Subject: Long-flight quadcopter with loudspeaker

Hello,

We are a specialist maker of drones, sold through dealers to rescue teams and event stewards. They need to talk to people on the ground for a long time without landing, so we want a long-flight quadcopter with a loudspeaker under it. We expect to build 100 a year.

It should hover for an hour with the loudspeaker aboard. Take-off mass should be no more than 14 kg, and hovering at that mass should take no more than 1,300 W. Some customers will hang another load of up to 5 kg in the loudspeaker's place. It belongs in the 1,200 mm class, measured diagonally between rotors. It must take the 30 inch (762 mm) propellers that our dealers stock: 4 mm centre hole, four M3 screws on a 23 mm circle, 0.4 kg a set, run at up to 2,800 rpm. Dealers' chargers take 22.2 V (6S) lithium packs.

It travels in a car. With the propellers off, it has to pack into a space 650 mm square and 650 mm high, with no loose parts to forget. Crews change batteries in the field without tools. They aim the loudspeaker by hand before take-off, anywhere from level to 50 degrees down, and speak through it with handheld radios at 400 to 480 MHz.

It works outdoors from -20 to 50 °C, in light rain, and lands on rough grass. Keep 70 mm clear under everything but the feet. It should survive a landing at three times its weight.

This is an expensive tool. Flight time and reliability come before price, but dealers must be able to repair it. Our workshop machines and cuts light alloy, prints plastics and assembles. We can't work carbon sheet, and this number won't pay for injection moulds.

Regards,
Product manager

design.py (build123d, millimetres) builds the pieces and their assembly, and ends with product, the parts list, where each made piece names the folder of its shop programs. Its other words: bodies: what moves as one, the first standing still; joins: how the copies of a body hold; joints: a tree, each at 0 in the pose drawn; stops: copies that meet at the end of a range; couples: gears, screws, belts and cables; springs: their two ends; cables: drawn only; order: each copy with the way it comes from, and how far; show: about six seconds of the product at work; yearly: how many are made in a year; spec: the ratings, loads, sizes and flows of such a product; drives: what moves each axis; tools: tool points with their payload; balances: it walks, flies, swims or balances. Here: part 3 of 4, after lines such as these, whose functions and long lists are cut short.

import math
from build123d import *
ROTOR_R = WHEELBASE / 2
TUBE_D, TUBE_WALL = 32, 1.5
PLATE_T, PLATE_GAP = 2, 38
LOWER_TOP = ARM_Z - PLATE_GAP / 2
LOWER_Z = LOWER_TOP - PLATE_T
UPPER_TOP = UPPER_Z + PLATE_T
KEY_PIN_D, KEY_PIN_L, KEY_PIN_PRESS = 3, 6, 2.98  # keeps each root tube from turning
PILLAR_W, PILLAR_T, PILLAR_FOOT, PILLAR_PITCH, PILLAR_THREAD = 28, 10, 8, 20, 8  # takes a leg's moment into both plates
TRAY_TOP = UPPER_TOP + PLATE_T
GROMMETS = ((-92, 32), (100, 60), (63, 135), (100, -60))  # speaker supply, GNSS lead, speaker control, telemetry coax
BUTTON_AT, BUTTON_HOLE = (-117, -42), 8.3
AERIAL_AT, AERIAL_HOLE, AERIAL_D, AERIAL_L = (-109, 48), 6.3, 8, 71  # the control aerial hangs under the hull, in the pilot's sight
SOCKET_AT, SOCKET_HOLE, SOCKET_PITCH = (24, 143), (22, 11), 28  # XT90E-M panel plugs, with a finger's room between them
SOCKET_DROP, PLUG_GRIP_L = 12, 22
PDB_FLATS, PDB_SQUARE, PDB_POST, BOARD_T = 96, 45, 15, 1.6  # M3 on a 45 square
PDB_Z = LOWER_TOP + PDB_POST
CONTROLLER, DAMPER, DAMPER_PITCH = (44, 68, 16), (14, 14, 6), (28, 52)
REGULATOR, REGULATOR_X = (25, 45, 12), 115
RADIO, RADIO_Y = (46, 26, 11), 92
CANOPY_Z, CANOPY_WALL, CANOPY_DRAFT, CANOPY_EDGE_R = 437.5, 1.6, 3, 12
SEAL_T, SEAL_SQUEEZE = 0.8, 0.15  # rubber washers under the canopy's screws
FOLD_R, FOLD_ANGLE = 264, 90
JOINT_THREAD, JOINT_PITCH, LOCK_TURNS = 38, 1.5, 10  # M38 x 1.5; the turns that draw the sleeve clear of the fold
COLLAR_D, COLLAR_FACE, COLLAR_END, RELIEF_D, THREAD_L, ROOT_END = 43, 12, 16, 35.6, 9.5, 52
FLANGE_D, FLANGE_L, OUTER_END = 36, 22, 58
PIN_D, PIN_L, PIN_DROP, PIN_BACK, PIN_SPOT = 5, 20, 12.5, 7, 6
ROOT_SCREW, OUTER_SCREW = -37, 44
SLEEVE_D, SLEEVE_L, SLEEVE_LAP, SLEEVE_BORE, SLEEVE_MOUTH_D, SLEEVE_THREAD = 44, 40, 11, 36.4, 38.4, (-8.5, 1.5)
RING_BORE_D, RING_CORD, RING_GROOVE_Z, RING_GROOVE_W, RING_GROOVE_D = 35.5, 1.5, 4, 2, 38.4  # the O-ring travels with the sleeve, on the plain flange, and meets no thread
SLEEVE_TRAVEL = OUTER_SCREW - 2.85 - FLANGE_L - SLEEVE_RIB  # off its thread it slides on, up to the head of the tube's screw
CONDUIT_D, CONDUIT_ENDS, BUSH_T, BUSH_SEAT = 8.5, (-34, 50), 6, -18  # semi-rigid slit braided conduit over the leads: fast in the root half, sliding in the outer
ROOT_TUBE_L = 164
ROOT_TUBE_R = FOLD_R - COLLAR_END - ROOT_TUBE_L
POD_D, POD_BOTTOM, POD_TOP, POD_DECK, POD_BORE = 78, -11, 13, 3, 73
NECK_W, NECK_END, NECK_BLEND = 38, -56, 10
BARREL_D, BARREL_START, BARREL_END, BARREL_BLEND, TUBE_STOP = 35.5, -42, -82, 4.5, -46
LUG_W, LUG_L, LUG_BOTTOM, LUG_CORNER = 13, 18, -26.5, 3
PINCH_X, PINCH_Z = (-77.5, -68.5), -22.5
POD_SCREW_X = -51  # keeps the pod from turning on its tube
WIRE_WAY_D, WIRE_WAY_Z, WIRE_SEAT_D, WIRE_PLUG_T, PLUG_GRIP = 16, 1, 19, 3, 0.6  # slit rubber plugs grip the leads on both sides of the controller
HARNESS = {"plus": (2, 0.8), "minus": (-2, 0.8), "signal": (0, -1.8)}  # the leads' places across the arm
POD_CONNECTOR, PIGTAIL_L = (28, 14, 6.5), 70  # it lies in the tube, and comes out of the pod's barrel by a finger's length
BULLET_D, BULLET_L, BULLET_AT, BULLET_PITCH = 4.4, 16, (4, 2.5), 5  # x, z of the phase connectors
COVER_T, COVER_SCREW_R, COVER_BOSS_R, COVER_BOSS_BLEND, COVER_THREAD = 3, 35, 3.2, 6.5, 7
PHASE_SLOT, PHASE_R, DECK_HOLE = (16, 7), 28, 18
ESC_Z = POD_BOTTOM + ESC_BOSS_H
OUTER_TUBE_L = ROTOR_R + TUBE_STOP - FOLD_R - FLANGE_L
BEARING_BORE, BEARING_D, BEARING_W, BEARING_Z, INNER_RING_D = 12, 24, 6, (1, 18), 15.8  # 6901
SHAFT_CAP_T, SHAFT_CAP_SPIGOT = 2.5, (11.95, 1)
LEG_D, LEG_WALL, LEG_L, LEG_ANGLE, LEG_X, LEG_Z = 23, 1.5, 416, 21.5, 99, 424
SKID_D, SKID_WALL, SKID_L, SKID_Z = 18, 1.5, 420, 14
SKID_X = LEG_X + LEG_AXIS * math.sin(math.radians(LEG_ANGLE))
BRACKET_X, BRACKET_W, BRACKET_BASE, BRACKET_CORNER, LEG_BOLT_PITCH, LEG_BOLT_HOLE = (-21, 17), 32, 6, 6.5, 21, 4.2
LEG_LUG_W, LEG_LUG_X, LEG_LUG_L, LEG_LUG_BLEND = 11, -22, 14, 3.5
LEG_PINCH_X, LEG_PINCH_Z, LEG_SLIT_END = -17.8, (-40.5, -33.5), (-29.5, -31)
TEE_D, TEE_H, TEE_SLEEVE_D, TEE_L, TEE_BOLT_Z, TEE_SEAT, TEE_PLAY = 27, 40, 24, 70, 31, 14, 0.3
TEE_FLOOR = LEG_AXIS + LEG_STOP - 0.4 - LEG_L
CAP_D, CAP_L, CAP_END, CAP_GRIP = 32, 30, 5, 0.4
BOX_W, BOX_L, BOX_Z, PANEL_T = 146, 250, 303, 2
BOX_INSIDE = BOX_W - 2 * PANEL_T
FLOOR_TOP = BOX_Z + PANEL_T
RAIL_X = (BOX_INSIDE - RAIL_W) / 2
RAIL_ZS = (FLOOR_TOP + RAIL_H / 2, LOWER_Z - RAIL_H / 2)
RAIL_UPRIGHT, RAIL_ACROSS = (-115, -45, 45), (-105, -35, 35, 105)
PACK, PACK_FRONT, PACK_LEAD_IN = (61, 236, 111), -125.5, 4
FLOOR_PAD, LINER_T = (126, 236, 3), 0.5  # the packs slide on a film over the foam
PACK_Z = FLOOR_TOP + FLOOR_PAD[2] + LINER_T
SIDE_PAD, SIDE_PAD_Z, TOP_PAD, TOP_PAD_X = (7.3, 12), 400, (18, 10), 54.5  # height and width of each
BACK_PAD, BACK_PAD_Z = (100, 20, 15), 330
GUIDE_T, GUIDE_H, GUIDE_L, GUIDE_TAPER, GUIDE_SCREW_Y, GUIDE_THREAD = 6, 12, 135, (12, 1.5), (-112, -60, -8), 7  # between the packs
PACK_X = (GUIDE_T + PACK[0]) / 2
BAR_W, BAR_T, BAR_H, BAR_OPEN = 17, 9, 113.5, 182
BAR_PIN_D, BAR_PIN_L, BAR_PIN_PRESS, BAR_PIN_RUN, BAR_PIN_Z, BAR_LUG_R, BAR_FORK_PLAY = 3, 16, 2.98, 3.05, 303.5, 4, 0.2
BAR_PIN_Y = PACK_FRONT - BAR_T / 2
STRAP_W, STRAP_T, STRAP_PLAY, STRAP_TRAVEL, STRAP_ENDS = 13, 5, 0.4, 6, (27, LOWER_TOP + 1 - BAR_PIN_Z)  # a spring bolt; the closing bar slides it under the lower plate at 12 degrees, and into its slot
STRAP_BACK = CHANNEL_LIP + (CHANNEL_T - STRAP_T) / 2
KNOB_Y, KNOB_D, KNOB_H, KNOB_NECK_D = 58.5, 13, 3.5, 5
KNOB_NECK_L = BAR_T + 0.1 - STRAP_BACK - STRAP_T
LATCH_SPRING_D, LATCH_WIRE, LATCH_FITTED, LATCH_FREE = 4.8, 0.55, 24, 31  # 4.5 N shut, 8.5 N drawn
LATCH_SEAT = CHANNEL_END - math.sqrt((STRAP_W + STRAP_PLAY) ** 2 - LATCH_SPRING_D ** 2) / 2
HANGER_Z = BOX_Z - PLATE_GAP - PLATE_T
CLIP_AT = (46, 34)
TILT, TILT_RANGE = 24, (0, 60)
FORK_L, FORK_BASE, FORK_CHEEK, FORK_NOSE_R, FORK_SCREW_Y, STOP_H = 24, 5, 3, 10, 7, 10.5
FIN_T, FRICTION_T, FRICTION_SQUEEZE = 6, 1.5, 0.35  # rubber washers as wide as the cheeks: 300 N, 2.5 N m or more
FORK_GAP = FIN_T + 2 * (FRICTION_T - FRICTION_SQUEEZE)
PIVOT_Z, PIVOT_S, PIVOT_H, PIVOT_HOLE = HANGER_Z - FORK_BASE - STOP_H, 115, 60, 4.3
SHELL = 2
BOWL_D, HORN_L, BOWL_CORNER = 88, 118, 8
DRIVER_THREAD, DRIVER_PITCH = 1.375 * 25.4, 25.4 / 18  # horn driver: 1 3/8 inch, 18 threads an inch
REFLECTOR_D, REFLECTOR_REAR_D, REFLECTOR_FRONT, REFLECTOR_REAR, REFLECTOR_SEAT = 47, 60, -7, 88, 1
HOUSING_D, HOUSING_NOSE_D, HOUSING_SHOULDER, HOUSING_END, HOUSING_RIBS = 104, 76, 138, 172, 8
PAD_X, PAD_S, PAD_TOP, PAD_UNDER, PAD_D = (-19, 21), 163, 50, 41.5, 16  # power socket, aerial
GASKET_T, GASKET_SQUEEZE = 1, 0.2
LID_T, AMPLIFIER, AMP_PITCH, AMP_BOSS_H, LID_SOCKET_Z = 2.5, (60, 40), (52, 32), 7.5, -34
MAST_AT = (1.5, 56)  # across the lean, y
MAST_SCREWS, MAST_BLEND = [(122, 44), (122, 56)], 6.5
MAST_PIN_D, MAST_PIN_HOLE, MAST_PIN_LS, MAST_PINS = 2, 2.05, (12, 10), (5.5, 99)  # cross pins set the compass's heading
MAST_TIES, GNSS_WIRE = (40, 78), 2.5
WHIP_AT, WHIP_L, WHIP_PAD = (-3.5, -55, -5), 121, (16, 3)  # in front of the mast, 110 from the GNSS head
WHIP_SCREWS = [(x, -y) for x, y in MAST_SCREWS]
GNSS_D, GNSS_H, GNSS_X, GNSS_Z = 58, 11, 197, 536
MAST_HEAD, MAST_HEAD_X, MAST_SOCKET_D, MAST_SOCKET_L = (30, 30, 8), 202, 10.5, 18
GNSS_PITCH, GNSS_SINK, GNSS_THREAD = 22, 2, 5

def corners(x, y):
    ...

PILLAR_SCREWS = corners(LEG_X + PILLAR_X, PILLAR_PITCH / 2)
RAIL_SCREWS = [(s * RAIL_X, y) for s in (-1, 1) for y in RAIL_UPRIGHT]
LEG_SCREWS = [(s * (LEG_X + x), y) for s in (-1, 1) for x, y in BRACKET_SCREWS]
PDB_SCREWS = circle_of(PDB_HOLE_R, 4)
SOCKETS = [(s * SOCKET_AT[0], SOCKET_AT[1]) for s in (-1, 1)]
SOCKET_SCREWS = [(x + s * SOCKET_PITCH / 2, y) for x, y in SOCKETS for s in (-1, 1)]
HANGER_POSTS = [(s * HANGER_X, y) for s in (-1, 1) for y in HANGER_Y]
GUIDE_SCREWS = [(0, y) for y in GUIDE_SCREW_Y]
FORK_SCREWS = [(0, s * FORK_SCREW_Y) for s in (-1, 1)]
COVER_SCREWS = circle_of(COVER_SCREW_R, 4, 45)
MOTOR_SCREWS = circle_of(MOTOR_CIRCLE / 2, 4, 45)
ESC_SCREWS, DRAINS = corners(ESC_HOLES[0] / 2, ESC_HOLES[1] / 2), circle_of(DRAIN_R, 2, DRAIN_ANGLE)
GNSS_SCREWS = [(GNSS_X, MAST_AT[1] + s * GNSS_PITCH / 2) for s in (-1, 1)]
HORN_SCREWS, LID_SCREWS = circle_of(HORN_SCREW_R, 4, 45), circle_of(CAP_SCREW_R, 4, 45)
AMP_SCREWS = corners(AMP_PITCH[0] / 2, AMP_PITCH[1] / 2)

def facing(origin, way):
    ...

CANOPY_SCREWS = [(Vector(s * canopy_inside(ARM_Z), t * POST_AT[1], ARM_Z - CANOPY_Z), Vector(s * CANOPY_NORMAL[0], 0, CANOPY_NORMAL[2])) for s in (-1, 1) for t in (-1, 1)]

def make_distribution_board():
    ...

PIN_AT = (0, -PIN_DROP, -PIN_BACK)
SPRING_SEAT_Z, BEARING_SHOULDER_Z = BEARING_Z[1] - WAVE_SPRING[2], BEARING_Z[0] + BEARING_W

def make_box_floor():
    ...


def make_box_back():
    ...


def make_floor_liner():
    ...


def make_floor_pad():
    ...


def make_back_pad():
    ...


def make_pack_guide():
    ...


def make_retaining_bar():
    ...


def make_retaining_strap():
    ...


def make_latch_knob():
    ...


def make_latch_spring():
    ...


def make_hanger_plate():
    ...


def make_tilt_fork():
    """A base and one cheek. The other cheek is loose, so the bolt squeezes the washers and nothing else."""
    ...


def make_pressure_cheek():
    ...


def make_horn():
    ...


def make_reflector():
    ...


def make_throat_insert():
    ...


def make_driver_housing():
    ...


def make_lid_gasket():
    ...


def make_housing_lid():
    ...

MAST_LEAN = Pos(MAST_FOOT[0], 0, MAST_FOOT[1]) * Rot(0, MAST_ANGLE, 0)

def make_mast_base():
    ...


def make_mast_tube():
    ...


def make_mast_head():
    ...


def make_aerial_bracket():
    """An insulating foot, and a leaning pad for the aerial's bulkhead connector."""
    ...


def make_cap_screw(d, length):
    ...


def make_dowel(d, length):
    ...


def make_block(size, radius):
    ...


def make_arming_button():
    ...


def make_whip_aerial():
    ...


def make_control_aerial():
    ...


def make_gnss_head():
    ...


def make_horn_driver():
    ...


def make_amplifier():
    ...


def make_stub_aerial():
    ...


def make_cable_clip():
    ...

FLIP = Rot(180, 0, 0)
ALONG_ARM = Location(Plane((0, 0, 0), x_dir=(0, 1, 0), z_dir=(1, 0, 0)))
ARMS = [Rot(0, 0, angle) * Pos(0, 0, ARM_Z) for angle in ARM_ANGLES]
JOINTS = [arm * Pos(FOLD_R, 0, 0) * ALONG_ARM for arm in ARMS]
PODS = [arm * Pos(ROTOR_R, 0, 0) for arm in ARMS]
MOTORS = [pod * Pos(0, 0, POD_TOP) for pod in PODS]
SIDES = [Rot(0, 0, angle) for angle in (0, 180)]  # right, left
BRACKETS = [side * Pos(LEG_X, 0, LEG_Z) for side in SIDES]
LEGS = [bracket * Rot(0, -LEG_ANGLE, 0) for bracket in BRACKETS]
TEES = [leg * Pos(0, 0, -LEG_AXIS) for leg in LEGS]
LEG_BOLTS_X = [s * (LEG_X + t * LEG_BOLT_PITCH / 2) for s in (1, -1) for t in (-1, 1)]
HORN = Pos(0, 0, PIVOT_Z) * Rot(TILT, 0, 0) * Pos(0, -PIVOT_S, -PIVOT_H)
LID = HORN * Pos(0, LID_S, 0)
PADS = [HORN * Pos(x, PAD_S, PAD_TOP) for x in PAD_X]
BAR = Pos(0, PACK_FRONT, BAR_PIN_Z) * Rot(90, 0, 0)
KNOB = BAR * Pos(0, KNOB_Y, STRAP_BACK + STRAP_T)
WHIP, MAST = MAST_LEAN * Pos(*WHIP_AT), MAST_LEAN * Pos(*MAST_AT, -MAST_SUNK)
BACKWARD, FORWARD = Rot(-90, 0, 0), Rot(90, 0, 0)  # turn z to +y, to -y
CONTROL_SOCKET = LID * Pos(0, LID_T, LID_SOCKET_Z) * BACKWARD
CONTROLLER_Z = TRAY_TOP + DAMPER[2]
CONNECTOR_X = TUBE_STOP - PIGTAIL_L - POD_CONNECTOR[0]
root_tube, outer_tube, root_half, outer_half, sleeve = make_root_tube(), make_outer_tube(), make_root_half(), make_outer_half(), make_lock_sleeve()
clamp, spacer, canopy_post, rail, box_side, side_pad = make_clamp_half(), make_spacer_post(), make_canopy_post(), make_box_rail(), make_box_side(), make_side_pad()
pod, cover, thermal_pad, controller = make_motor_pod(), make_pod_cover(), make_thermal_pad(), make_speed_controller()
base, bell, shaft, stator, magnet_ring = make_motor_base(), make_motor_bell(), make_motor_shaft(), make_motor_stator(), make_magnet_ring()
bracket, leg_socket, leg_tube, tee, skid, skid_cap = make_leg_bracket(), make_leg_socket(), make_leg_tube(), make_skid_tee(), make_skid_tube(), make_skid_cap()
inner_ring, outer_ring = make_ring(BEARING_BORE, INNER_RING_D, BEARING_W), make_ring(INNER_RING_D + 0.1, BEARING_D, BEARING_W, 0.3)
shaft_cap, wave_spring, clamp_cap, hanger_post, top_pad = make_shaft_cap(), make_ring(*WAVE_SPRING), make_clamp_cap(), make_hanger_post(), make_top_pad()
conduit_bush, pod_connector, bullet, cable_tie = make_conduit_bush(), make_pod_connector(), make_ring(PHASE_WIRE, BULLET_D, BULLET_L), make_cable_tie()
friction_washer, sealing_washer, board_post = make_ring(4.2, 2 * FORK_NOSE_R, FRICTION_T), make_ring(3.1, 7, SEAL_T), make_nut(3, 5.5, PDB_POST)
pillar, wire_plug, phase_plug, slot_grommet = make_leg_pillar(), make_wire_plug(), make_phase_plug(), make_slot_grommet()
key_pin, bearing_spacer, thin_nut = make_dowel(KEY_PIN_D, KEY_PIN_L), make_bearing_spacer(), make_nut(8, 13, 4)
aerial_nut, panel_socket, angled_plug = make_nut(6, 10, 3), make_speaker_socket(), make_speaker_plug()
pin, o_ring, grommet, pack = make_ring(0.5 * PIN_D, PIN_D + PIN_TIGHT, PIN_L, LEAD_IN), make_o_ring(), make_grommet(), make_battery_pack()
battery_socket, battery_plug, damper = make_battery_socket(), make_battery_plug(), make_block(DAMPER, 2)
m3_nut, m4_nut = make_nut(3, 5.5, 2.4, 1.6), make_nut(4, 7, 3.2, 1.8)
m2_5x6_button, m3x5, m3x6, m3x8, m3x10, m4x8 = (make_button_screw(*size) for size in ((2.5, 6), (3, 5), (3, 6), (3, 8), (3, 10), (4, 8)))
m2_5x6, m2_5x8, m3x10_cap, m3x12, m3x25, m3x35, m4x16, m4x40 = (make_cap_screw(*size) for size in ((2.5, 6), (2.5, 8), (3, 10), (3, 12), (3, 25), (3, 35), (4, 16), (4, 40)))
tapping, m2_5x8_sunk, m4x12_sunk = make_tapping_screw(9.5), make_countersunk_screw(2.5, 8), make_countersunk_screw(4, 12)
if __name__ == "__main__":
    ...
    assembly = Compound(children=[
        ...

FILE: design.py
        *[Pos(0, 0, CANOPY_Z) * facing(at + way * (CANOPY_WALL + SEAL_T - SEAL_SQUEEZE), way) * m3x8 for at, way in CANOPY_SCREWS],  # Canopy screw
        *[Pos(x, y, LOWER_Z) * grommet for x, y in GROMMETS],  # Grommet
        Pos(*BUTTON_AT, LOWER_Z) * FLIP * make_arming_button(),  # Arming button-1
        Pos(*BUTTON_AT, LOWER_TOP) * thin_nut,  # Button nut-1
        *[Pos(x, y, LOWER_TOP) * battery_socket for x, y in SOCKETS],  # Battery socket
        *[Pos(x, y, LOWER_Z) * FLIP * m2_5x6 for x, y in SOCKET_SCREWS],  # Socket screw
        *[Pos(x, y, LOWER_TOP - SOCKET_DROP) * battery_plug for x, y in SOCKETS],  # Battery plug
        *[Pos(x, y, LOWER_TOP) * board_post for x, y in PDB_SCREWS],  # Board post
        *[Pos(x, y, LOWER_Z) * FLIP * m3x10 for x, y in PDB_SCREWS],  # Post screw
        *[Pos(x, y, PDB_Z + BOARD_T) * m3x8 for x, y in PDB_SCREWS],  # Board screw
        Pos(0, 0, PDB_Z) * make_distribution_board(),  # Distribution board-1
        *[Pos(x, y, TRAY_TOP) * damper for x, y in corners(DAMPER_PITCH[0] / 2, DAMPER_PITCH[1] / 2)],  # Damper
        Pos(0, 0, CONTROLLER_Z) * make_block(CONTROLLER, 4),  # Flight controller-1
        Pos(REGULATOR_X, 0, UPPER_TOP) * make_block(REGULATOR, 2),  # Avionics regulator-1
        Pos(-REGULATOR_X, 0, UPPER_TOP) * make_block(REGULATOR, 2),  # Speaker regulator-1
        Pos(0, RADIO_Y, UPPER_TOP) * make_block(RADIO, 2),  # Control receiver-1
        Pos(0, -RADIO_Y, UPPER_TOP) * make_block(RADIO, 2),  # Telemetry radio-1
        Pos(*AERIAL_AT, LOWER_Z) * FLIP * make_control_aerial(),  # Control aerial-1
        Pos(*AERIAL_AT, LOWER_TOP) * aerial_nut,  # Aerial nut-2

        *[arm * Pos(ROOT_TUBE_R, 0, 0) * ALONG_ARM * root_tube for arm in ARMS],  # Root tube
        *[joint * root_half for joint in JOINTS],  # Root half
        *[joint * outer_half for joint in JOINTS],  # Outer half
        *[joint * facing((-PIN_L / 2, *PIN_AT[1:]), (1, 0, 0)) * pin for joint in JOINTS],  # Hinge pin
        *[joint * Pos(0, 0, BUSH_SEAT - BUSH_T) * conduit_bush for joint in JOINTS],  # Conduit bush
        *[joint * Pos(0, 0, RING_GROOVE_Z + RING_GROOVE_W / 2) * o_ring for joint in JOINTS],  # Sleeve O-ring
        *[joint * sleeve for joint in JOINTS],  # Lock sleeve
        *[joint * Pos(0, 0, FLANGE_L) * outer_tube for joint in JOINTS],  # Outer tube
        *[joint * facing((0, -TUBE_D / 2, ROOT_SCREW), (0, -1, 0)) * m3x5 for joint in JOINTS],  # Root tube screw
        *[joint * facing((0, -TUBE_D / 2, OUTER_SCREW), (0, -1, 0)) * m3x5 for joint in JOINTS],  # Outer tube screw

        *[place * pod for place in PODS],  # Motor pod
        *[place * Pos(TUBE_STOP, 0, 0) * ALONG_ARM * wire_plug for place in PODS],  # Wire plug
        *[place * Pos(PHASE_R, 0, POD_TOP - POD_DECK) * phase_plug for place in PODS],  # Phase plug
        *[place * Pos(CONNECTOR_X, 0, 0) * ALONG_ARM * pod_connector for place in PODS],  # Pod connector
        *[place * Pos(BULLET_AT[0], k * BULLET_PITCH, BULLET_AT[1]) * ALONG_ARM * bullet for place in PODS for k in (-1, 0, 1)],  # Phase connector
        *[place * facing((POD_SCREW_X, -NECK_W / 2, 0), (0, -1, 0)) * m3x5 for place in PODS],  # Pod screw
        *[place * facing((x, -LUG_W / 2, PINCH_Z), (0, -1, 0)) * m3x12 for place in PODS for x in PINCH_X],  # Pod pinch screw
        *[place * Pos(0, 0, POD_BOTTOM) * cover for place in PODS],  # Pod cover
        *[place * Pos(x, y, POD_BOTTOM - COVER_T) * FLIP * m2_5x8 for place in PODS for x, y in COVER_SCREWS],  # Cover screw
        *[place * Pos(0, 0, POD_BOTTOM) * thermal_pad for place in PODS],  # Thermal pad
        *[place * Pos(0, 0, ESC_Z) * controller for place in PODS],  # Speed controller
        *[place * Pos(x, y, ESC_Z + BOARD_T) * m2_5x6_button for place in PODS for x, y in ESC_SCREWS],  # Controller screw
        *[place * base for place in MOTORS],  # Motor base
        *[place * Pos(x, y, -POD_DECK) * FLIP * m4x8 for place in MOTORS for x, y in MOTOR_SCREWS],  # Motor screw, thread lock
        *[place * stator for place in MOTORS],  # Motor stator
        *[place * Pos(0, 0, z) * outer_ring for place in MOTORS for z in BEARING_Z],  # Bearing outer ring
        *[place * Pos(0, 0, z) * inner_ring for place in MOTORS for z in BEARING_Z],  # Bearing inner ring
        *[place * Pos(0, 0, BEARING_SHOULDER_Z) * bearing_spacer for place in MOTORS],  # Bearing spacer
        *[place * magnet_ring for place in MOTORS],  # Motor rotor
        *[place * bell for place in MOTORS],  # Motor bell
        *[place * shaft for place in MOTORS],  # Motor shaft
        *[place * Pos(0, 0, SPRING_SEAT_Z) * wave_spring for place in MOTORS],  # Wave spring
        *[place * Pos(0, 0, BEARING_Z[0]) * shaft_cap for place in MOTORS],  # Shaft cap
        *[place * Pos(0, 0, BEARING_Z[0] - SHAFT_CAP_T) * FLIP * m4x12_sunk for place in MOTORS],  # Shaft screw, thread lock

        *[place * bracket for place in BRACKETS],  # Leg bracket
        *[side * Pos(LEG_X, 0, LOWER_TOP) * pillar for side in SIDES],  # Leg pillar
        *[Pos(x, y, LOWER_TOP + PILLAR_FOOT) * m4x16 for x, y in LEG_SCREWS],  # Bracket screw
        *[Pos(x, y, UPPER_TOP) * m4x8 for x, y in PILLAR_SCREWS],  # Pillar screw
        *[leg * leg_socket for leg in LEGS],  # Leg socket
        *[Pos(x, -BRACKET_W / 2, LEG_Z) * FORWARD * m4x40 for x in LEG_BOLTS_X],  # Leg bolt
        *[Pos(x, BRACKET_W / 2, LEG_Z) * BACKWARD * m4_nut for x in LEG_BOLTS_X],  # Leg nut
        *[leg * facing((LEG_PINCH_X, -LEG_LUG_W / 2, z), (0, -1, 0)) * m3x10_cap for leg in LEGS for z in LEG_PINCH_Z],  # Leg pinch screw
        *[place * Pos(0, 0, TEE_FLOOR) * Rot(0, 0, 90) * leg_tube for place in TEES],  # Leg tube
        *[place * tee for place in TEES],  # Skid tee
        *[place * facing((TEE_SEAT, 0, TEE_BOLT_Z), (1, 0, 0)) * m3x35 for place in TEES],  # Tee bolt
        *[place * facing((-TEE_SEAT, 0, TEE_BOLT_Z), (-1, 0, 0)) * m3_nut for place in TEES],  # Tee nut
        *[Pos(s * SKID_X, SKID_L / 2, SKID_Z) * FORWARD * skid for s in (1, -1)],  # Skid tube
        *[Pos(s * SKID_X, 0, SKID_Z) * end * Pos(0, SKID_L / 2 + CAP_END, 0) * FORWARD * skid_cap for s in (1, -1) for end in SIDES],  # Skid cap

        *[Pos(s * RAIL_X, 0, z) * rail for z in RAIL_ZS for s in (-1, 1)],  # Box rail
        *[Pos(x, y, z) * turn * m3x8 for z, turn in ((BOX_Z, FLIP), (LOWER_TOP, Rot())) for x, y in RAIL_SCREWS],  # Rail screw
        *[side * Pos(BOX_INSIDE / 2, 0, BOX_Z) * ALONG_ARM * box_side for side in SIDES],  # Box side
        *[side * facing((BOX_W / 2, y, z), (1, 0, 0)) * m3x6 for side in SIDES for y in RAIL_ACROSS for z in RAIL_ZS],  # Side screw
        Pos(0, 0, BOX_Z) * make_box_floor(),  # Box floor-1
        Pos(0, BOX_L / 2 + PANEL_T, BOX_Z) * FORWARD * make_box_back(),  # Box back-1
        *[Pos(s * RAIL_X, BOX_L / 2 + PANEL_T, z) * BACKWARD * m3x8 for z in RAIL_ZS for s in (-1, 1)],  # Back screw
        Pos(0, 0, FLOOR_TOP) * make_floor_pad(),  # Floor pad-1
        Pos(0, 0, PACK_Z - LINER_T) * make_floor_liner(),  # Floor liner-1
        *[side * Pos(BOX_INSIDE / 2, 0, SIDE_PAD_Z) * Rot(0, 0, 90) * side_pad for side in SIDES],  # Side pad
        Pos(0, BOX_L / 2, BACK_PAD_Z) * FORWARD * make_back_pad(),  # Back pad-1
        *[side * Pos(TOP_PAD_X, 0, LOWER_Z) * FLIP * ALONG_ARM * top_pad for side in SIDES],  # Top pad

        Pos(-GUIDE_T / 2, BAR_PIN_Y, BAR_PIN_Z) * ALONG_ARM * make_pack_guide(),  # Pack guide-1
        *[Pos(x, y, BOX_Z) * FLIP * m2_5x8_sunk for x, y in GUIDE_SCREWS],  # Guide screw
        *[Pos(s * PACK_X, PACK_FRONT, PACK_Z) * pack for s in (-1, 1)],  # Battery pack
        BAR * make_retaining_bar(),  # Retaining bar-1
        Pos(-BAR_PIN_L / 2, BAR_PIN_Y, BAR_PIN_Z) * ALONG_ARM * make_dowel(BAR_PIN_D, BAR_PIN_L),  # Bar pin-1
        BAR * Pos(0, 0, STRAP_BACK) * make_retaining_strap(),  # Retaining strap-1
        BAR * Pos(0, LATCH_SEAT, STRAP_BACK + STRAP_T / 2) * BACKWARD * make_latch_spring(),  # Latch spring-1
        KNOB * make_latch_knob(),  # Latch knob-1
        KNOB * Pos(0, 0, KNOB_NECK_L + KNOB_H) * m3x10,  # Strap screw-1

        *[Pos(x, y, BOX_Z - PLATE_GAP) * hanger_post for x, y in HANGER_POSTS],  # Hanger post
        *[Pos(x, y, z) * turn * m3x8 for z, turn in ((FLOOR_TOP, Rot()), (HANGER_Z, FLIP)) for x, y in HANGER_POSTS],  # Hanger screw
        Pos(*CLIP_AT, BOX_Z) * make_cable_clip(),  # Cable clip-1
        Pos(0, 0, HANGER_Z) * make_hanger_plate(),  # Hanger plate-1
        Pos(0, 0, PIVOT_Z) * make_tilt_fork(),  # Tilt fork-1
        Pos(-FORK_GAP / 2 - FORK_CHEEK, 0, PIVOT_Z) * ALONG_ARM * make_pressure_cheek(),  # Pressure cheek-1
        *[Pos(x, y, HANGER_Z + PLATE_T) * m3x6 for x, y in FORK_SCREWS],  # Fork screw
        *[facing((s * FIN_T / 2, 0, PIVOT_Z), (s, 0, 0)) * friction_washer for s in (-1, 1)],  # Friction washer
        facing((FORK_GAP / 2 + FORK_CHEEK, 0, PIVOT_Z), (1, 0, 0)) * make_cap_screw(4, 20),  # Tilt bolt-1
        facing((-FORK_GAP / 2 - FORK_CHEEK, 0, PIVOT_Z), (-1, 0, 0)) * m4_nut,  # Tilt nut-1
        HORN * make_horn(),  # Horn-1
        HORN * make_reflector(),  # Reflector-1
        HORN * Pos(0, REFLECTOR_SEAT, 0) * FORWARD * tapping,  # Reflector screw-1
        HORN * Pos(0, HORN_L, 0) * BACKWARD * make_throat_insert(),  # Throat insert-1
        HORN * Pos(0, HORN_L, 0) * BACKWARD * make_horn_driver(),  # Horn driver-1
        HORN * make_driver_housing(),  # Driver housing-1
        *[HORN * Pos(x, HORN_L - SHELL, z) * FORWARD * tapping for x, z in HORN_SCREWS],  # Horn screw
        LID * make_housing_lid(),  # Housing lid-1
        *[LID * Pos(x, LID_T, z) * BACKWARD * tapping for x, z in LID_SCREWS],  # Lid screw
        HORN * Pos(0, HOUSING_END - GASKET_SQUEEZE / 2, 0) * BACKWARD * make_lid_gasket(),  # Lid gasket-1
        CONTROL_SOCKET * panel_socket,  # Control socket-1
        CONTROL_SOCKET * Pos(0, 0, -LID_T) * FLIP * thin_nut,  # Socket nut-2
        CONTROL_SOCKET * Pos(0, 0, 2) * Rot(0, 0, 180) * angled_plug,  # Control plug-1
        LID * Pos(0, -AMP_BOSS_H, 0) * FORWARD * make_amplifier(),  # Amplifier-1
        *[LID * Pos(x, -AMP_BOSS_H - BOARD_T, z) * FORWARD * tapping for x, z in AMP_SCREWS],  # Amplifier screw
        PADS[0] * panel_socket,  # Speaker socket-1
        PADS[0] * Pos(0, 0, PAD_UNDER - PAD_TOP) * FLIP * thin_nut,  # Socket nut-1
        PADS[0] * Pos(0, 0, 2) * angled_plug,  # Speaker plug-1
        PADS[1] * make_stub_aerial(),  # Stub aerial-1
        PADS[1] * Pos(0, 0, PAD_UNDER - PAD_TOP) * FLIP * aerial_nut,  # Aerial nut-1

        make_mast_base(),  # Mast base-1
        *[Pos(x, y, LOWER_TOP) * m3x8 for x, y in MAST_SCREWS],  # Mast screw
        MAST * make_mast_tube(),  # Mast tube-1
        MAST * Pos(0, -MAST_PIN_LS[0] / 2, MAST_PINS[0]) * BACKWARD * make_dowel(MAST_PIN_D, MAST_PIN_LS[0]),  # Mast foot pin-1
        MAST * Pos(0, -MAST_PIN_LS[1] / 2, MAST_PINS[1]) * BACKWARD * make_dowel(MAST_PIN_D, MAST_PIN_LS[1]),  # Mast head pin-1
        *[MAST * Pos(0, 0, z) * cable_tie for z in MAST_TIES],  # Cable tie
        make_mast_head(),  # Mast head-1
        Pos(GNSS_X, MAST_AT[1], GNSS_Z) * make_gnss_head(),  # GNSS head-1
        *[Pos(x, y, GNSS_Z - MAST_HEAD[2] + GNSS_SINK) * FLIP * m3x10 for x, y in GNSS_SCREWS],  # GNSS screw
        make_aerial_bracket(),  # Aerial bracket-1
        *[Pos(x, y, LOWER_TOP) * tapping for x, y in WHIP_SCREWS],  # Aerial bracket screw
        WHIP * make_whip_aerial(),  # Whip aerial-1
        WHIP * Pos(0, 0, -WHIP_PAD[1]) * FLIP * aerial_nut,  # Aerial nut-3
    ])

# ---- The product
ARM_NAMES = ("front right", "rear right", "rear left", "front left")
ABOVE, BELOW, FRONT, REAR = [0, 0, 1], [0, 0, -1], [0, -1, 0], [0, 1, 0]


def point(place, *at):
    return [round(v, 3) for v in (place * Pos(*at)).position]


def heading(place, *way):
    return [round(v, 5) for v in ((place * Pos(*way)).position - place.position).normalized()]


def copies(name, count, group=0):
    return [f"{name}-{group * count + k + 1}" for k in range(count)]


def of(i, *names):
    return [f"{name}-{i + 1}" for name in names]


def put(names, way=None, travel=30):
    return {"put": [names] if isinstance(names, str) else names, **({"from": way, "travel": travel} if way else {})}


def made(material, finish, folder=None, **more):
    return {"folder": folder, "material": material, "finish": finish, **more}


def unit(name, grams, finish, material="ABS", **more):
    return {"bought": name, "grams": grams, "finish": finish, "material": material, **more}


def screw(name, finish="blackened steel"):
    return {"bought": name, "finish": finish}


def thread(male, d, pitch, start, end):
    return {"male": male, "d": d, "pitch": pitch, "from": list(start), "to": list(end)}


def carbon_tube(d, wall, length, grams):
    return unit(f"roll-wrapped carbon fibre tube {d:g} x {d - 2 * wall:g}, ground, cut to {length:g}", grams, CARBON, "carbon fibre")


def bulkhead(d, length):
    return [thread(True, d, 0.75, (0, 0, 0), (0, 0, -length))]


ALLOY, LAMINATE = "aluminium 6061-T6", "phenolic laminate"
BLACK, CARBON, NYLON = "black anodised", "#2b2b2e plastic", "black plastic"
MOTOR = "frameless brushless outrunner motor 6812, 24 slots, 28 poles, 100 rpm/V, 44.4 V 900 W, sensorless"
PIECES = {
    "Lower plate": made(ALLOY, BLACK), "Upper plate": made(ALLOY, BLACK), "Avionics tray": made(LAMINATE, CARBON), "Canopy": made("ABS", "gloss black paint"),
    "Clamp half": made(ALLOY, BLACK), "Clamp cap": made(ALLOY, BLACK), **{name: made(ALLOY, BLACK, "spacer_post") for name in ("Rim spacer", "Tray spacer")},
    "Canopy post": made(ALLOY, BLACK), "Leg pillar": made(ALLOY, BLACK), "Distribution board": made("FR4", "green"), "Speed controller": made("FR4", "green"),
    "Root half": made(ALLOY, BLACK, threads=[thread(True, JOINT_THREAD, JOINT_PITCH, (0, 0, 0), (0, 0, -THREAD_L))]), "Outer half": made(ALLOY, BLACK),
    "Lock sleeve": made(ALLOY, BLACK, threads=[thread(False, JOINT_THREAD, JOINT_PITCH, *[(0, 0, z) for z in SLEEVE_THREAD])]),
    "Motor pod": made(ALLOY, BLACK), "Pod cover": made(ALLOY, BLACK), "Thermal pad": made("silicone", "grey rubber"),  # the pad is ceramic-filled gap filler
    **{name: made("rubber EPDM", "black rubber") for name in ("Wire plug", "Phase plug", "Conduit bush", "Skid cap", "Lid gasket")},
    "Bearing spacer": made(ALLOY, "aluminium"), "Motor base": made(ALLOY, BLACK), "Motor bell": made(ALLOY, BLACK),
    **{name: made("stainless steel 303", "stainless steel") for name in ("Motor shaft", "Shaft cap")},
    "Leg bracket": made(ALLOY, BLACK), "Leg socket": made(ALLOY, BLACK), "Skid tee": made("PA12", NYLON),
    "Box rail": made(ALLOY, BLACK), "Box side": made(LAMINATE, CARBON), "Box floor": made(ALLOY, BLACK), "Box back": made(ALLOY, BLACK), "Pack guide": made(ALLOY, BLACK),
    **{name: made("foam", "black foam") for name in ("Floor pad", "Side pad", "Back pad", "Top pad")}, "Floor liner": made("PET", NYLON),
    "Retaining bar": made(ALLOY, BLACK), "Retaining strap": made(ALLOY, BLACK), "Latch knob": made(ALLOY, BLACK), "Latch spring": made("stainless steel 304", "stainless steel"),
    "Hanger post": made(ALLOY, BLACK), "Hanger plate": made(ALLOY, BLACK), "Tilt fork": made(ALLOY, BLACK), "Pressure cheek": made(ALLOY, BLACK),
    "Horn": made("PA12", "gloss black paint"), "Reflector": made("PA12", "dark grey paint"), "Driver housing": made("PA12", "gloss black paint"), "Housing lid": made("PA12", "gloss black paint"),
    "Throat insert": made(ALLOY, BLACK), "Mast base": made(ALLOY, BLACK), "Mast tube": made(ALLOY, BLACK), "Mast head": made("PA12", NYLON), "Aerial bracket": made("PA12", NYLON),

    # Stock carbon tubes, which their seller cuts to length and cross-drills
    "Root tube": carbon_tube(TUBE_D, TUBE_WALL, ROOT_TUBE_L, 36.5), "Outer tube": carbon_tube(TUBE_D, TUBE_WALL, OUTER_TUBE_L, 60),
    "Leg tube": carbon_tube(LEG_D, LEG_WALL, LEG_L, 65), "Skid tube": carbon_tube(SKID_D, SKID_WALL, SKID_L, 51),
    # Screws in metal threads are set with thread lock; those of canopy and tray, which come out in service, have a nylon patch
    **{name: screw("ISO7380 M3x8") for name in ("Rim screw", "Spacer screw", "Clamp screw", "Upper plate screw", "Board screw", "Canopy screw", "Rail screw", "Back screw", "Hanger screw", "Mast screw")},
    **{name: screw("ISO7380 M3x6") for name in ("Side screw", "Fork screw")},
    **{name: screw("ISO7380 M3x10") for name in ("Tray screw", "Post screw", "Strap screw")},
    "GNSS screw": screw("ISO7380 M3x10", "stainless steel"),  # A4, which is not magnetic: they enter the compass's case
    **{name: screw("ISO7380 M3x5") for name in ("Root tube screw", "Outer tube screw", "Pod screw")},
    **{name: screw("ISO7380 M4x8") for name in ("Motor screw, thread lock", "Pillar screw")},
    "Shaft screw, thread lock": screw("ISO10642 M4x12"), "Guide screw": screw("ISO10642 M2.5x8"),
    "Cover screw": screw("ISO4762 M2.5x8"), "Socket screw": screw("ISO4762 M2.5x6"), "Pod pinch screw": screw("ISO4762 M3x12"), "Leg pinch screw": screw("ISO4762 M3x10"),
    **{name: screw("TAPPING 2.9x9.5", "stainless steel") for name in ("Reflector screw", "Horn screw", "Lid screw", "Amplifier screw", "Aerial bracket screw")},
    "Controller screw": screw("ISO7380 M2.5x6"), "Bracket screw": screw("ISO4762 M4x16"),
    "Clamp bolt": screw("ISO4762 M3x25"), "Tee bolt": screw("ISO4762 M3x35", "stainless steel"), "Tee nut": screw("ISO10511 M3", "stainless steel"),
    "Leg bolt": screw("ISO4762 M4x40"), "Leg nut": screw("ISO10511 M4"), "Tilt bolt": screw("ISO4762 M4x20"), "Tilt nut": screw("ISO10511 M4"),
    "Socket nut": screw("ISO4035 M8x0.75"), "Aerial nut": screw("ISO4035 M6x0.75"), "Button nut": screw("ISO4035 M8x0.75"),
    **{name: screw(f"ISO2338 {d:g}x{length:g}", "stainless steel") for name, d, length in (
        ("Key pin", KEY_PIN_D, KEY_PIN_L), ("Bar pin", BAR_PIN_D, BAR_PIN_L), ("Mast foot pin", MAST_PIN_D, MAST_PIN_LS[0]), ("Mast head pin", MAST_PIN_D, MAST_PIN_LS[1]))},
    "Hinge pin": unit("heavy-duty coiled spring pin ISO 8748 5 x 20", 2.3, "stainless steel", "stainless steel 420"), "Sleeve O-ring": {"bought": "ORING 35.5x1.5", "material": "rubber NBR"},
    # Each pair of rings is one shielded ball bearing, its balls left out
    "Bearing outer ring": {"bought": "BEARING 6901"}, "Bearing inner ring": {"bought": "BEARING 6901"},
    "Wave spring": unit("bearing preload wave spring washer 20.5 x 23.7, 2.5 free, 25 N at 1.5", 0.3, "blackened steel", "spring steel"),
    "Arming button": unit("arming push button switch, M8 x 0.75 bush", 4, NYLON, "brass C360", threads=bulkhead(8, 9)),
    "Friction washer": unit("rubber friction washer 4.2 x 20 x 1.5", 0.55, "black rubber", "rubber NBR"),
    "Canopy washer": unit("rubber sealing washer 3 x 7 x 0.8", 0.03, "black rubber", "rubber EPDM"),
    "Slot grommet": unit("oval rubber grommet for a 40 x 14 slot in 2 sheet", 1.4, "black rubber", "rubber EPDM"),
    "Grommet": unit("rubber grommet 7 x 10 x 2", 0.45, "black rubber", "rubber EPDM"),
    "Damper": unit("self-adhesive silicone gel damper 14 x 14 x 6", 1.3, "blue rubber", "silicone"),
    "Cable clip": unit("self-adhesive cable clip 20 x 12", 0.8, NYLON, "PA6"), "Cable tie": unit("cable tie 2.5 wide", 0.12, NYLON, "PA6"),
    "Board post": unit("nylon hexagon spacer M3 x 15", 0.35, NYLON, "PA6", threads=[thread(False, 3, 0.5, (0, 0, 0), (0, 0, PDB_POST))]),
    "Motor stator": unit(MOTOR, 160, "copper", "electrical steel M270-35A"),
    "Motor rotor": unit(MOTOR, 82, "blackened steel", "mild steel S235"),
    "Pod connector": unit("XT30 (2+2) connector pair, power and signal, 30 A", 4, NYLON, "PA6"),
    "Phase connector": unit("3.5 mm bullet connector pair in heat-shrink sleeve, 40 A", 1.2, "black rubber", "brass C360"),
    "Battery pack": unit("semi-solid lithium battery pack 6S 22.2 V 30 Ah with protection board, thermistor and pull handle", 2600, "#24242b plastic"),
    "Battery socket": unit("XT90E-M panel connector 90 A", 9, "yellow plastic", "PA6",
                           threads=[thread(False, 2.5, 0.45, (s * SOCKET_PITCH / 2, 0, 0), (s * SOCKET_PITCH / 2, 0, 4)) for s in (-1, 1)]),
    "Battery plug": unit("XT90-S anti-spark plug 90 A with grip cap", 10, "yellow plastic", "PA6"),
    "Flight controller": unit("flight controller with gyroscopes, accelerometers and barometer, 5 V 2.5 W", 50, "dark grey plastic"),
    "Avionics regulator": unit("step-down regulator module 60 V to 5 V 5 A", 24, "blue plastic"),
    "Speaker regulator": unit("step-down regulator module 60 V to 24 V 3 A, fused", 26, "blue plastic"),
    "Control receiver": unit("2.4 GHz control receiver 5 V 0.5 W", 15, NYLON),
    "Control aerial": unit("2.4 GHz sleeve dipole aerial, M6 x 0.75 bulkhead", 9, NYLON, threads=bulkhead(6, 9)),
    "Telemetry radio": unit("900 MHz telemetry radio 5 V 1 W", 20, NYLON),
    "GNSS head": unit("GNSS receiver and compass puck 5 V 0.5 W", 32, "dark grey plastic",
                      threads=[thread(False, 3, 0.5, (0, s * GNSS_PITCH / 2, 0), (0, s * GNSS_PITCH / 2, GNSS_THREAD)) for s in (-1, 1)]),
    "Whip aerial": unit("900 MHz whip aerial, M6 x 0.75 bulkhead", 9, NYLON, "brass C360", threads=bulkhead(6, 9)),
    "Horn driver": unit("compression driver loudspeaker 8 ohm 30 W, neodymium, 1 3/8-18 thread", 230, "zinc steel", "mild steel S235",
                        threads=[thread(True, DRIVER_THREAD, DRIVER_PITCH, (0, 0, 0), (0, 0, -12))]),
    "Amplifier": unit("class D amplifier module 24 V 30 W with 400-480 MHz receiver, varnished", 34, "green", "FR4"),
    "Speaker socket": unit("panel power socket 5.5 x 2.1, 5 A, M8 x 0.75", 3, "black plastic", "brass C360", threads=bulkhead(8, 13)),
    "Speaker plug": unit("angled power plug 5.5 x 2.1, 5 A", 4, "red plastic", "PVC"),
    "Control socket": unit("sealed four-pole panel socket, M8 x 0.75", 3, "black plastic", "brass C360", threads=bulkhead(8, 13)),
    "Control plug": unit("angled four-pole signal plug", 4, NYLON, "PVC"),
    "Stub aerial": unit("400-480 MHz stub aerial, M6 x 0.75 bulkhead", 6, NYLON, "brass C360", threads=bulkhead(6, 12.5)),
}
for piece_name, piece in PIECES.items():
    if "folder" in piece:
        piece["folder"] = piece["folder"] or piece_name.lower().replace(" ", "_")

BODIES = {"frame": ["Lower plate-1"], "bar": of(0, "Retaining bar", "Bar pin", "Latch spring"), "latch": of(0, "Retaining strap", "Latch knob", "Strap screw"),
          "loudspeaker": [*of(0, "Horn", "Reflector", "Reflector screw", "Throat insert", "Horn driver", "Driver housing", "Housing lid", "Lid gasket", "Amplifier", "Speaker socket",
                              "Speaker plug", "Control socket", "Control plug", "Stub aerial", "Aerial nut"),
                          *copies("Socket nut", 2), *copies("Friction washer", 2), *copies("Horn screw", 4), *copies("Lid screw", 4), *copies("Amplifier screw", 4)]}
# Glue is epoxy at the insert, tubes, mast pins, stators and magnet rings; pads, liner, friction washers, dampers, modules and clip stick by adhesive tape
JOINS = [["Throat insert-1", "Horn-1", "glue"], ["Speaker plug-1", "Speaker socket-1", "press"], ["Control plug-1", "Control socket-1", "press"], ["Cable clip-1", "Box floor-1", "glue"],
         ["Mast tube-1", "Mast base-1", "glue"], ["Mast head-1", "Mast tube-1", "glue"], ["Mast foot pin-1", "Mast base-1", "glue"], ["Mast head pin-1", "Mast head-1", "glue"],
         ["Floor pad-1", "Box floor-1", "glue"], ["Floor liner-1", "Floor pad-1", "glue"], ["Back pad-1", "Box back-1", "glue"], ["Bar pin-1", "Retaining bar-1", "press"],
         *[[name, "Mast tube-1", "tie"] for name in copies("Cable tie", 2)], *[[name, "Horn-1", "glue"] for name in copies("Friction washer", 2)],
         *[[name, "Upper plate-1", "glue"] for name in of(0, "Avionics regulator", "Speaker regulator", "Control receiver", "Telemetry radio")],
         *[[name, other, "glue"] for name in copies("Damper", 4) for other in of(0, "Avionics tray", "Flight controller")]]
AXES = [{"name": "horn tilt", "type": "hinge", "on": "frame", "moves": "loudspeaker", "at": [0, 0, PIVOT_Z], "axis": [1, 0, 0],
         "range": [a - TILT for a in TILT_RANGE], "holds_by": ["Friction washer-1", "Pressure cheek-1"]},
        {"name": "bar", "type": "hinge", "on": "frame", "moves": "bar", "at": [0, BAR_PIN_Y, BAR_PIN_Z], "axis": [1, 0, 0], "range": [0, BAR_OPEN],
         "after": {"latch": STRAP_TRAVEL}, "holds_by": ["Retaining strap-1", "Lower plate-1"]},
        {"name": "latch", "type": "slide", "on": "bar", "moves": "latch", "at": point(KNOB, 0, 0, 0), "axis": BELOW, "range": [0, STRAP_TRAVEL]}]
STOPS = [*[{"joint": "horn tilt", "at": a - TILT, "between": ["Horn-1", "Tilt fork-1"]} for a in TILT_RANGE],
         *[{"joint": "latch", "at": a, "between": ["Latch knob-1", "Retaining bar-1"]} for a in (0, STRAP_TRAVEL)],
         *[{"joint": "bar", "at": a, "between": ["Retaining bar-1", stop]} for a, stop in ((0, "Battery pack-1"), (BAR_OPEN, "Pack guide-1"))]]
SPRINGS = [{"copy": "Latch spring-1", **{end: [body, point(BAR, 0, y, STRAP_BACK + STRAP_T / 2)] for end, body, y in (("from", "bar", LATCH_SEAT), ("to", "latch", LATCH_SEAT + LATCH_FITTED))}}]
for side, pack_name in zip(("left", "right"), copies("Battery pack", 2)):  # its plug is pulled first, and comes out with it
    BODIES[f"{side} pack"] = [pack_name]
    AXES += [{"name": f"{side} pack", "type": "slide", "on": "frame", "moves": f"{side} pack", "at": [PACK_X if side == "right" else -PACK_X, PACK_FRONT, PACK_Z], "axis": FRONT,
              "range": [0, PACK[1] + 10], "comes_out": True, "after": {"latch": STRAP_TRAVEL, "bar": BAR_OPEN}, "holds_by": ["Retaining bar-1", pack_name]}]
    STOPS += [{"joint": f"{side} pack", "at": 0, "between": [pack_name, "Back pad-1"]}]
DRIVES, COUPLES, ARM_STEPS, LEG_GROUPS = [], [], [], []

for i, (name, arm, joint, pod_place) in enumerate(zip(ARM_NAMES, ARMS, JOINTS, PODS)):
    outward, inward, left, right = heading(arm, 1, 0, 0), heading(arm, -1, 0, 0), heading(arm, 0, 1, 0), heading(arm, 0, -1, 0)
    outer_rings, inner_rings, bullets = copies("Bearing outer ring", 2, i), copies("Bearing inner ring", 2, i), copies("Phase connector", 3, i)
    BODIES[f"{name} arm"] = [*of(i, "Outer half", "Outer tube", "Outer tube screw", "Motor pod", "Pod screw", "Wire plug", "Phase plug", "Pod connector", "Pod cover", "Thermal pad", "Speed controller",
                                 "Motor base", "Motor stator", "Wave spring"),
                             *copies("Pod pinch screw", 2, i), *copies("Cover screw", 4, i), *copies("Controller screw", 4, i), *copies("Motor screw, thread lock", 4, i), *outer_rings, *bullets]
    BODIES[f"{name} sleeve"] = of(i, "Lock sleeve", "Sleeve O-ring")
    BODIES[f"{name} rotor"] = [*of(i, "Motor rotor", "Motor bell", "Motor shaft", "Bearing spacer", "Shaft cap", "Shaft screw, thread lock"), *inner_rings]
    JOINS += [[*of(i, a, b), how] for a, b, how in (("Root half", "Root tube", "glue"), ("Outer half", "Outer tube", "glue"), ("Hinge pin", "Root half", "press"), ("Motor pod", "Outer tube", "clamp"),
                                                    ("Conduit bush", "Root half", "press"), ("Wire plug", "Motor pod", "press"), ("Phase plug", "Motor pod", "press"),
                                                    ("Thermal pad", "Pod cover", "glue"), ("Motor stator", "Motor base", "glue"), ("Motor rotor", "Motor bell", "glue"), ("Motor shaft", "Motor bell", "press"))]
    JOINS += [[outer_rings[0], f"Motor base-{i + 1}", "press"], [f"Key pin-{i + 1}", f"Clamp half-{2 * i + 1}", "press"]]
    # The sleeve locks the straight arm; the spring pin's grip holds the unlocked arm wherever it is let go
    AXES += [{"name": f"{name} fold", "type": "hinge", "on": "frame", "moves": f"{name} arm", "at": point(joint, *PIN_AT), "axis": left, "range": [0, FOLD_ANGLE],
              "after": {f"{name} lock.turn": 360 * LOCK_TURNS}, "holds_by": of(i, "Hinge pin", "Outer half")},
             {"name": f"{name} lock", "type": "turn-slide", "on": f"{name} arm", "moves": f"{name} sleeve", "at": point(joint, 0, 0, 0), "axis": outward,
              "range": {"slide": [0, SLEEVE_TRAVEL], "turn": [0, 360 * SLEEVE_TRAVEL / JOINT_PITCH]}, "holds_by": of(i, "Sleeve O-ring", "Outer half")},
             {"name": f"{name} rotor", "type": "hinge", "on": f"{name} arm", "moves": f"{name} rotor", "at": point(pod_place, 0, 0, POD_TOP), "axis": BELOW if i % 2 else ABOVE}]
    # The sleeve is a union nut: it rides on the outer arm and screws onto the root half. Off its thread it slides the rest of its way without turning
    COUPLES += [{"follows": f"{name} lock.slide", "drive": f"{name} lock.turn", "ratio": JOINT_PITCH / 360, "between": of(i, "Lock sleeve", "Root half")}]
    STOPS += [{"joint": f"{name} fold", "at": a, "between": of(i, "Outer half", "Root half")} for a in (0, FOLD_ANGLE)]
    STOPS += [{"joint": f"{name} lock.slide", "at": a, "between": of(i, "Lock sleeve", stop)} for a, stop in ((0, "Outer half"), (SLEEVE_TRAVEL, "Outer tube screw"))]
    # 0.0955 N m/A: 17 A in the phases when rated (hover with the full payload), 27 A at the peak
    DRIVES += [{"joint": f"{name} rotor", "by": of(i, "Motor stator", "Motor rotor"), "rated": 1.6, "peak": 2.6, "speed": 2800 * 6, "brake": False}]
    ARM_STEPS += [
        # The shaft is pressed into the bell, the magnet ring is bonded to it on a mandrel, and the three are balanced as one
        {"group": f"bell {i + 1}", "steps": [put(of(i, "Motor bell")), put(of(i, "Motor shaft"), ABOVE, 40), put(of(i, "Motor rotor"), BELOW)]},
        {"group": f"motor {i + 1}", "steps": [put(of(i, "Motor base")), put([outer_rings[0], inner_rings[0]], BELOW), put(of(i, "Bearing spacer"), ABOVE), put(of(i, "Wave spring"), ABOVE),
                                              put([outer_rings[1], inner_rings[1]], ABOVE), put(of(i, "Motor stator"), ABOVE),
                                              put(f"@bell {i + 1}", ABOVE, 40), put(of(i, "Shaft cap"), BELOW), put(of(i, "Shaft screw, thread lock"), BELOW)]},
        {"group": f"cover {i + 1}", "steps": [put(of(i, "Pod cover")), put(of(i, "Thermal pad"), ABOVE), put(of(i, "Speed controller"), ABOVE), put(copies("Controller screw", 4, i), ABOVE)]},
        # The controller's pigtail slides through the open wire way while the cover is down; the slit plug goes in after the cover
        {"group": f"pod {i + 1}", "steps": [put(of(i, "Motor pod")), put(f"@motor {i + 1}", ABOVE), put(copies("Motor screw, thread lock", 4, i), BELOW, 40), put(of(i, "Phase plug"), BELOW),
                                            put(bullets, BELOW), put(f"@cover {i + 1}", BELOW), put(copies("Cover screw", 4, i), BELOW), put(of(i, "Wire plug"), inward, 45)]},
        {"group": f"sleeve {i + 1}", "steps": [put(of(i, "Lock sleeve")), {"put": of(i, "Sleeve O-ring"), "in_place": "opened"}]},
        {"group": f"arm {i + 1}", "steps": [put(of(i, "Root half")), put(of(i, "Conduit bush"), inward, 45), put(of(i, "Root tube"), inward, 50), put(of(i, "Root tube screw"), BELOW),
                                            put(of(i, "Outer half"), outward), put(of(i, "Hinge pin"), left, 40), put(of(i, "Outer tube"), outward, 60),
                                            put(f"@sleeve {i + 1}", outward, 320), put(of(i, "Outer tube screw"), BELOW), put(of(i, "Pod connector"), outward, 110),
                                            put(f"@pod {i + 1}", outward, 50), put(of(i, "Pod screw") + copies("Pod pinch screw", 2, i), right)]},
        put(f"@arm {i + 1}", ABOVE, 60), put(copies("Clamp cap", 2, i), ABOVE), put(copies("Clamp bolt", 4, i), ABOVE, 40)]

for i, (side, leg) in enumerate(zip(SIDES, LEGS)):
    caps = copies("Skid cap", 2, i)
    JOINS += [[*of(i, "Leg socket", "Leg tube"), "clamp"], [*of(i, "Leg tube", "Skid tee"), "glue"], [*of(i, "Skid tube", "Skid tee"), "glue"], *[[cap, f"Skid tube-{i + 1}", "press"] for cap in caps],
              [*of(i, "Side pad", "Box side"), "glue"], [f"Top pad-{i + 1}", "Lower plate-1", "glue"], [*of(i, "Battery plug", "Battery socket"), "press"]]
    LEG_GROUPS += [{"group": f"leg {i + 1}", "steps": [
        put(of(i, "Skid tee")), put(of(i, "Skid tube"), FRONT, 260), put(caps[0], REAR, 40), put(caps[1], FRONT, 40), put(of(i, "Leg tube"), heading(leg, 0, 0, 1), 50),
        put(of(i, "Tee bolt"), heading(leg, 1, 0, 0), 50), put(of(i, "Tee nut"), heading(leg, -1, 0, 0)), put(of(i, "Leg socket"), heading(leg, 0, 0, 1), 50),
        put(copies("Leg pinch screw", 2, i), heading(leg, 0, -1, 0))]},
        {"group": f"box side {i + 1}", "steps": [put(of(i, "Box side")), put(of(i, "Side pad"), heading(side, -1, 0, 0))]}]

BEHIND_HORN, BEFORE_HORN, OVER_HORN, UNDER_HORN = heading(HORN, 0, 1, 0), heading(HORN, 0, -1, 0), heading(HORN, 0, 0, 1), heading(HORN, 0, 0, -1)
UP_MAST, DOWN_MAST, EAST, WEST = heading(MAST_LEAN, 0, 0, 1), heading(MAST_LEAN, 0, 0, -1), [1, 0, 0], [-1, 0, 0]
BAR_SWING = 5  # its foot swings clear of the guide's lug
ORDER = [
    put("Lower plate-1"), {"put": copies("Grommet", 4), "in_place": "opened"}, put(of(0, "Arming button", "Control aerial"), BELOW), put(["Button nut-1", "Aerial nut-2"], ABOVE),
    put(copies("Battery socket", 2), ABOVE), put(copies("Socket screw", 4), BELOW),
    put(copies("Rim spacer", 4) + copies("Tray spacer", 4) + copies("Canopy post", 4) + copies("Clamp half", 8), ABOVE),
    put(copies("Rim screw", 8) + copies("Spacer screw", 4) + copies("Clamp screw", 16), BELOW), put(copies("Key pin", 4), ABOVE),
    put(copies("Board post", 4), ABOVE), put(copies("Post screw", 4), BELOW), put(copies("Box rail", 2, 1), BELOW), put(copies("Rail screw", 6, 1), ABOVE),
    {"group": "whip", "steps": [put("Aerial bracket-1"), put("Whip aerial-1", UP_MAST), put("Aerial nut-3", DOWN_MAST)]},
    put("Mast base-1", BELOW), put("@whip", EAST), put(copies("Mast screw", 2) + copies("Aerial bracket screw", 2), ABOVE),
    *[step for i, side in enumerate(SIDES) for step in (LEG_GROUPS[2 * i + 1], put(f"@box side {i + 1}", BELOW, 150), put(copies("Side screw", 8, i)[1::2], heading(side, 1, 0, 0)))],
    put(copies("Leg bracket", 2), BELOW), put(copies("Leg pillar", 2), ABOVE), put(copies("Bracket screw", 8), ABOVE, 50), put(copies("Top pad", 2), BELOW), *ARM_STEPS,
    put("Upper plate-1", ABOVE), put(copies("Rim screw", 8, 1) + copies("Pillar screw", 4) + copies("Upper plate screw", 16), ABOVE),
    put("Distribution board-1", ABOVE, 50), put(copies("Board screw", 4), ABOVE, 40),
    {"group": "tray", "steps": [put("Avionics tray-1"), {"put": copies("Slot grommet", 4), "in_place": "opened"}]}, put("@tray", ABOVE), put(copies("Tray screw", 4), ABOVE),
    put(copies("Damper", 4) + of(0, "Avionics regulator", "Speaker regulator", "Control receiver", "Telemetry radio"), ABOVE), put("Flight controller-1", ABOVE),
    {"group": "horn lid", "steps": [put("Housing lid-1"), put("Control socket-1", BEHIND_HORN), put("Socket nut-2", BEFORE_HORN),
                                    put("Amplifier-1", BEFORE_HORN), put(copies("Amplifier screw", 4), BEFORE_HORN)]},
    {"group": "loudspeaker", "steps": [
        put("Horn-1"), put("Throat insert-1", BEHIND_HORN), put("Driver housing-1", BEHIND_HORN), put(copies("Horn screw", 4), BEFORE_HORN, 130),
        put("Reflector-1", BEFORE_HORN, 110), put("Reflector screw-1", BEFORE_HORN), put(of(0, "Speaker socket", "Stub aerial"), OVER_HORN),
        put(of(0, "Socket nut", "Aerial nut"), UNDER_HORN, 10), put("Horn driver-1", BEHIND_HORN, 70), put("Lid gasket-1", BEHIND_HORN), put("@horn lid", BEHIND_HORN),
        put(copies("Lid screw", 4), BEHIND_HORN), put("Friction washer-1", WEST), put("Friction washer-2", EAST)]},
    {"group": "hanger", "steps": [put("Hanger plate-1"), put("Tilt fork-1", BELOW), put(copies("Fork screw", 2), ABOVE)]},
    {"group": "box floor", "steps": [put("Box floor-1"), put([*copies("Box rail", 2), "Pack guide-1"], ABOVE), put(copies("Rail screw", 6) + copies("Guide screw", 3), BELOW),
                                     put(copies("Hanger post", 4), BELOW), put(copies("Hanger screw", 4), ABOVE), put("Floor pad-1", ABOVE), put("Floor liner-1", ABOVE),
                                     put("@hanger", BELOW), put(copies("Hanger screw", 4, 1), BELOW)]},
    put("@box floor", BELOW), *[put(copies("Side screw", 8, i)[::2], heading(side, 1, 0, 0)) for i, side in enumerate(SIDES)],
    {"group": "box back", "steps": [put("Box back-1"), put("Back pad-1", FRONT)]}, put("@box back", BELOW, 150), put(copies("Back screw", 4), REAR),
    {"put": ["@loudspeaker"], "path": [[-2, 0, 0], [0, 0, -60]]}, put("Pressure cheek-1", WEST, 12), put("Tilt bolt-1", EAST), put("Tilt nut-1", WEST, 12),
    put("Speaker plug-1", OVER_HORN, 12), put("Control plug-1", BEHIND_HORN), put("Cable clip-1", BELOW, 8),
    *[step for i, leg in enumerate(LEGS) for step in (LEG_GROUPS[2 * i], put(f"@leg {i + 1}", heading(leg, 0, 0, -1)))],
    put(copies("Leg bolt", 4), FRONT, 50), put(copies("Leg nut", 4), REAR, 10),
    put("Battery pack-1", FRONT, 260), put("Battery pack-2", FRONT, 260),
    {"group": "bar", "steps": [put("Retaining bar-1"), put("Latch spring-1", ABOVE, 110), put("Retaining strap-1", ABOVE, 110), put("Latch knob-1", FRONT), put("Strap screw-1", FRONT)]},
    {"put": ["@bar"], "turn": {"at": [0, PACK_FRONT - STRAP_BACK - STRAP_T / 2, LOWER_Z + PLATE_T / 2], "axis": EAST, "angle": -BAR_SWING},
     "from": heading(Rot(-BAR_SWING, 0, 0), 0, 0, -1), "travel": 20}, put("Bar pin-1", EAST),
    put(copies("Battery plug", 2), BELOW), put("Canopy-1", ABOVE, 110),
    *[put(of(k, name), list(way)) for k, (_, way) in enumerate(CANOPY_SCREWS) for name in ("Canopy washer", "Canopy screw")],
    put("Mast tube-1", UP_MAST), put("Mast foot pin-1", REAR), put("Mast head-1", UP_MAST), put("Mast head pin-1", REAR),
    put("GNSS head-1", ABOVE), put(copies("GNSS screw", 2), BELOW, 12), {"put": copies("Cable tie", 2), "in_place": "tied"},
]

# Supply rails
#   44.4 V (50.4 full), 26 A in hover, 40 A with the full payload, 80 A peak: two packs in series, XT90-S plugs, 10 AWG to the distribution board and its shunts. Pulling a plug isolates everything.
#     There is no main fuse, which would stop all four motors in flight: the packs' protection boards cut a short circuit.
#   44.4 V, 20 A peak each: four XT60 sockets, a 14 AWG pair through each arm and its pod connector to the speed controller, which makes its own 10 V and 3.3 V.
#     Each controller measures its supply on a shunt: it holds the supply to 20 A and the phases (supply / duty) to 30 A, and cuts a stalled or overheated motor.
#   5 V, 2 A: avionics regulator, fused on the board; flight controller, which feeds receiver, telemetry radio and GNSS head.
#   24 V, 1.6 A: speaker regulator, fused; red and black pair to the amplifier.
# Each motor: three 16 AWG leads with bullet connectors from its speed controller; no brake and no encoder. Each controller: a signal pair from the flight controller.
# Arming button, current and voltage sense, GNSS head, radios and the speaker's control lead: flight controller ports. Disarming stops the motor signals.
# A lead of several cores (signal pairs, sense, regulators, radios, GNSS head) is one cable, and the small plugs at the cables' ends are left out
AIRCRAFT, RED, DARK = Location(), "red rubber", "black rubber"


def via(at, way, place=AIRCRAFT, body="frame"):
    return [body, point(place, *at), heading(place, *way)]


def on_horn(at, way):
    return via(at, way, HORN, "loudspeaker")


def cable(d, finish, *through):
    return {"d": d, "finish": finish, "through": list(through)}


def along_arm(i, inner, outer, y=0, z=0):
    """Places (radius, rise) on each side of the fold."""
    return [via((r, y, z + rise), EAST, ARMS[i], on) for on, run in (("frame", inner), (f"{ARM_NAMES[i]} arm", outer)) for r, rise in run]


def through_arm(i, lead, at_plug):
    """From the root tube's mouth to the pod. The leads snake in the outer tube: 24 mm of slack, of which the fold takes 20."""
    low, high, connector = -8.5, 10.5, ROTOR_R + CONNECTOR_X
    root = [(ROOT_TUBE_R, 0), (118, low), (160, high), (FOLD_R - ROOT_END, 0), (FOLD_R - COLLAR_FACE, 0)]
    snake = [(FOLD_R + OUTER_END + 22 + 30 * k, high if k % 2 else low) for k in range(4)]
    outer = [(FOLD_R + COLLAR_FACE, 0), (FOLD_R + OUTER_END, 0), *snake, (connector, 0), (connector + POD_CONNECTOR[0], 0)]
    return along_arm(i, root, outer, *HARNESS[lead]) + along_arm(i, [], [(ROTOR_R + TUBE_STOP + x, 0) for x in (0, WIRE_PLUG_T)], *at_plug)
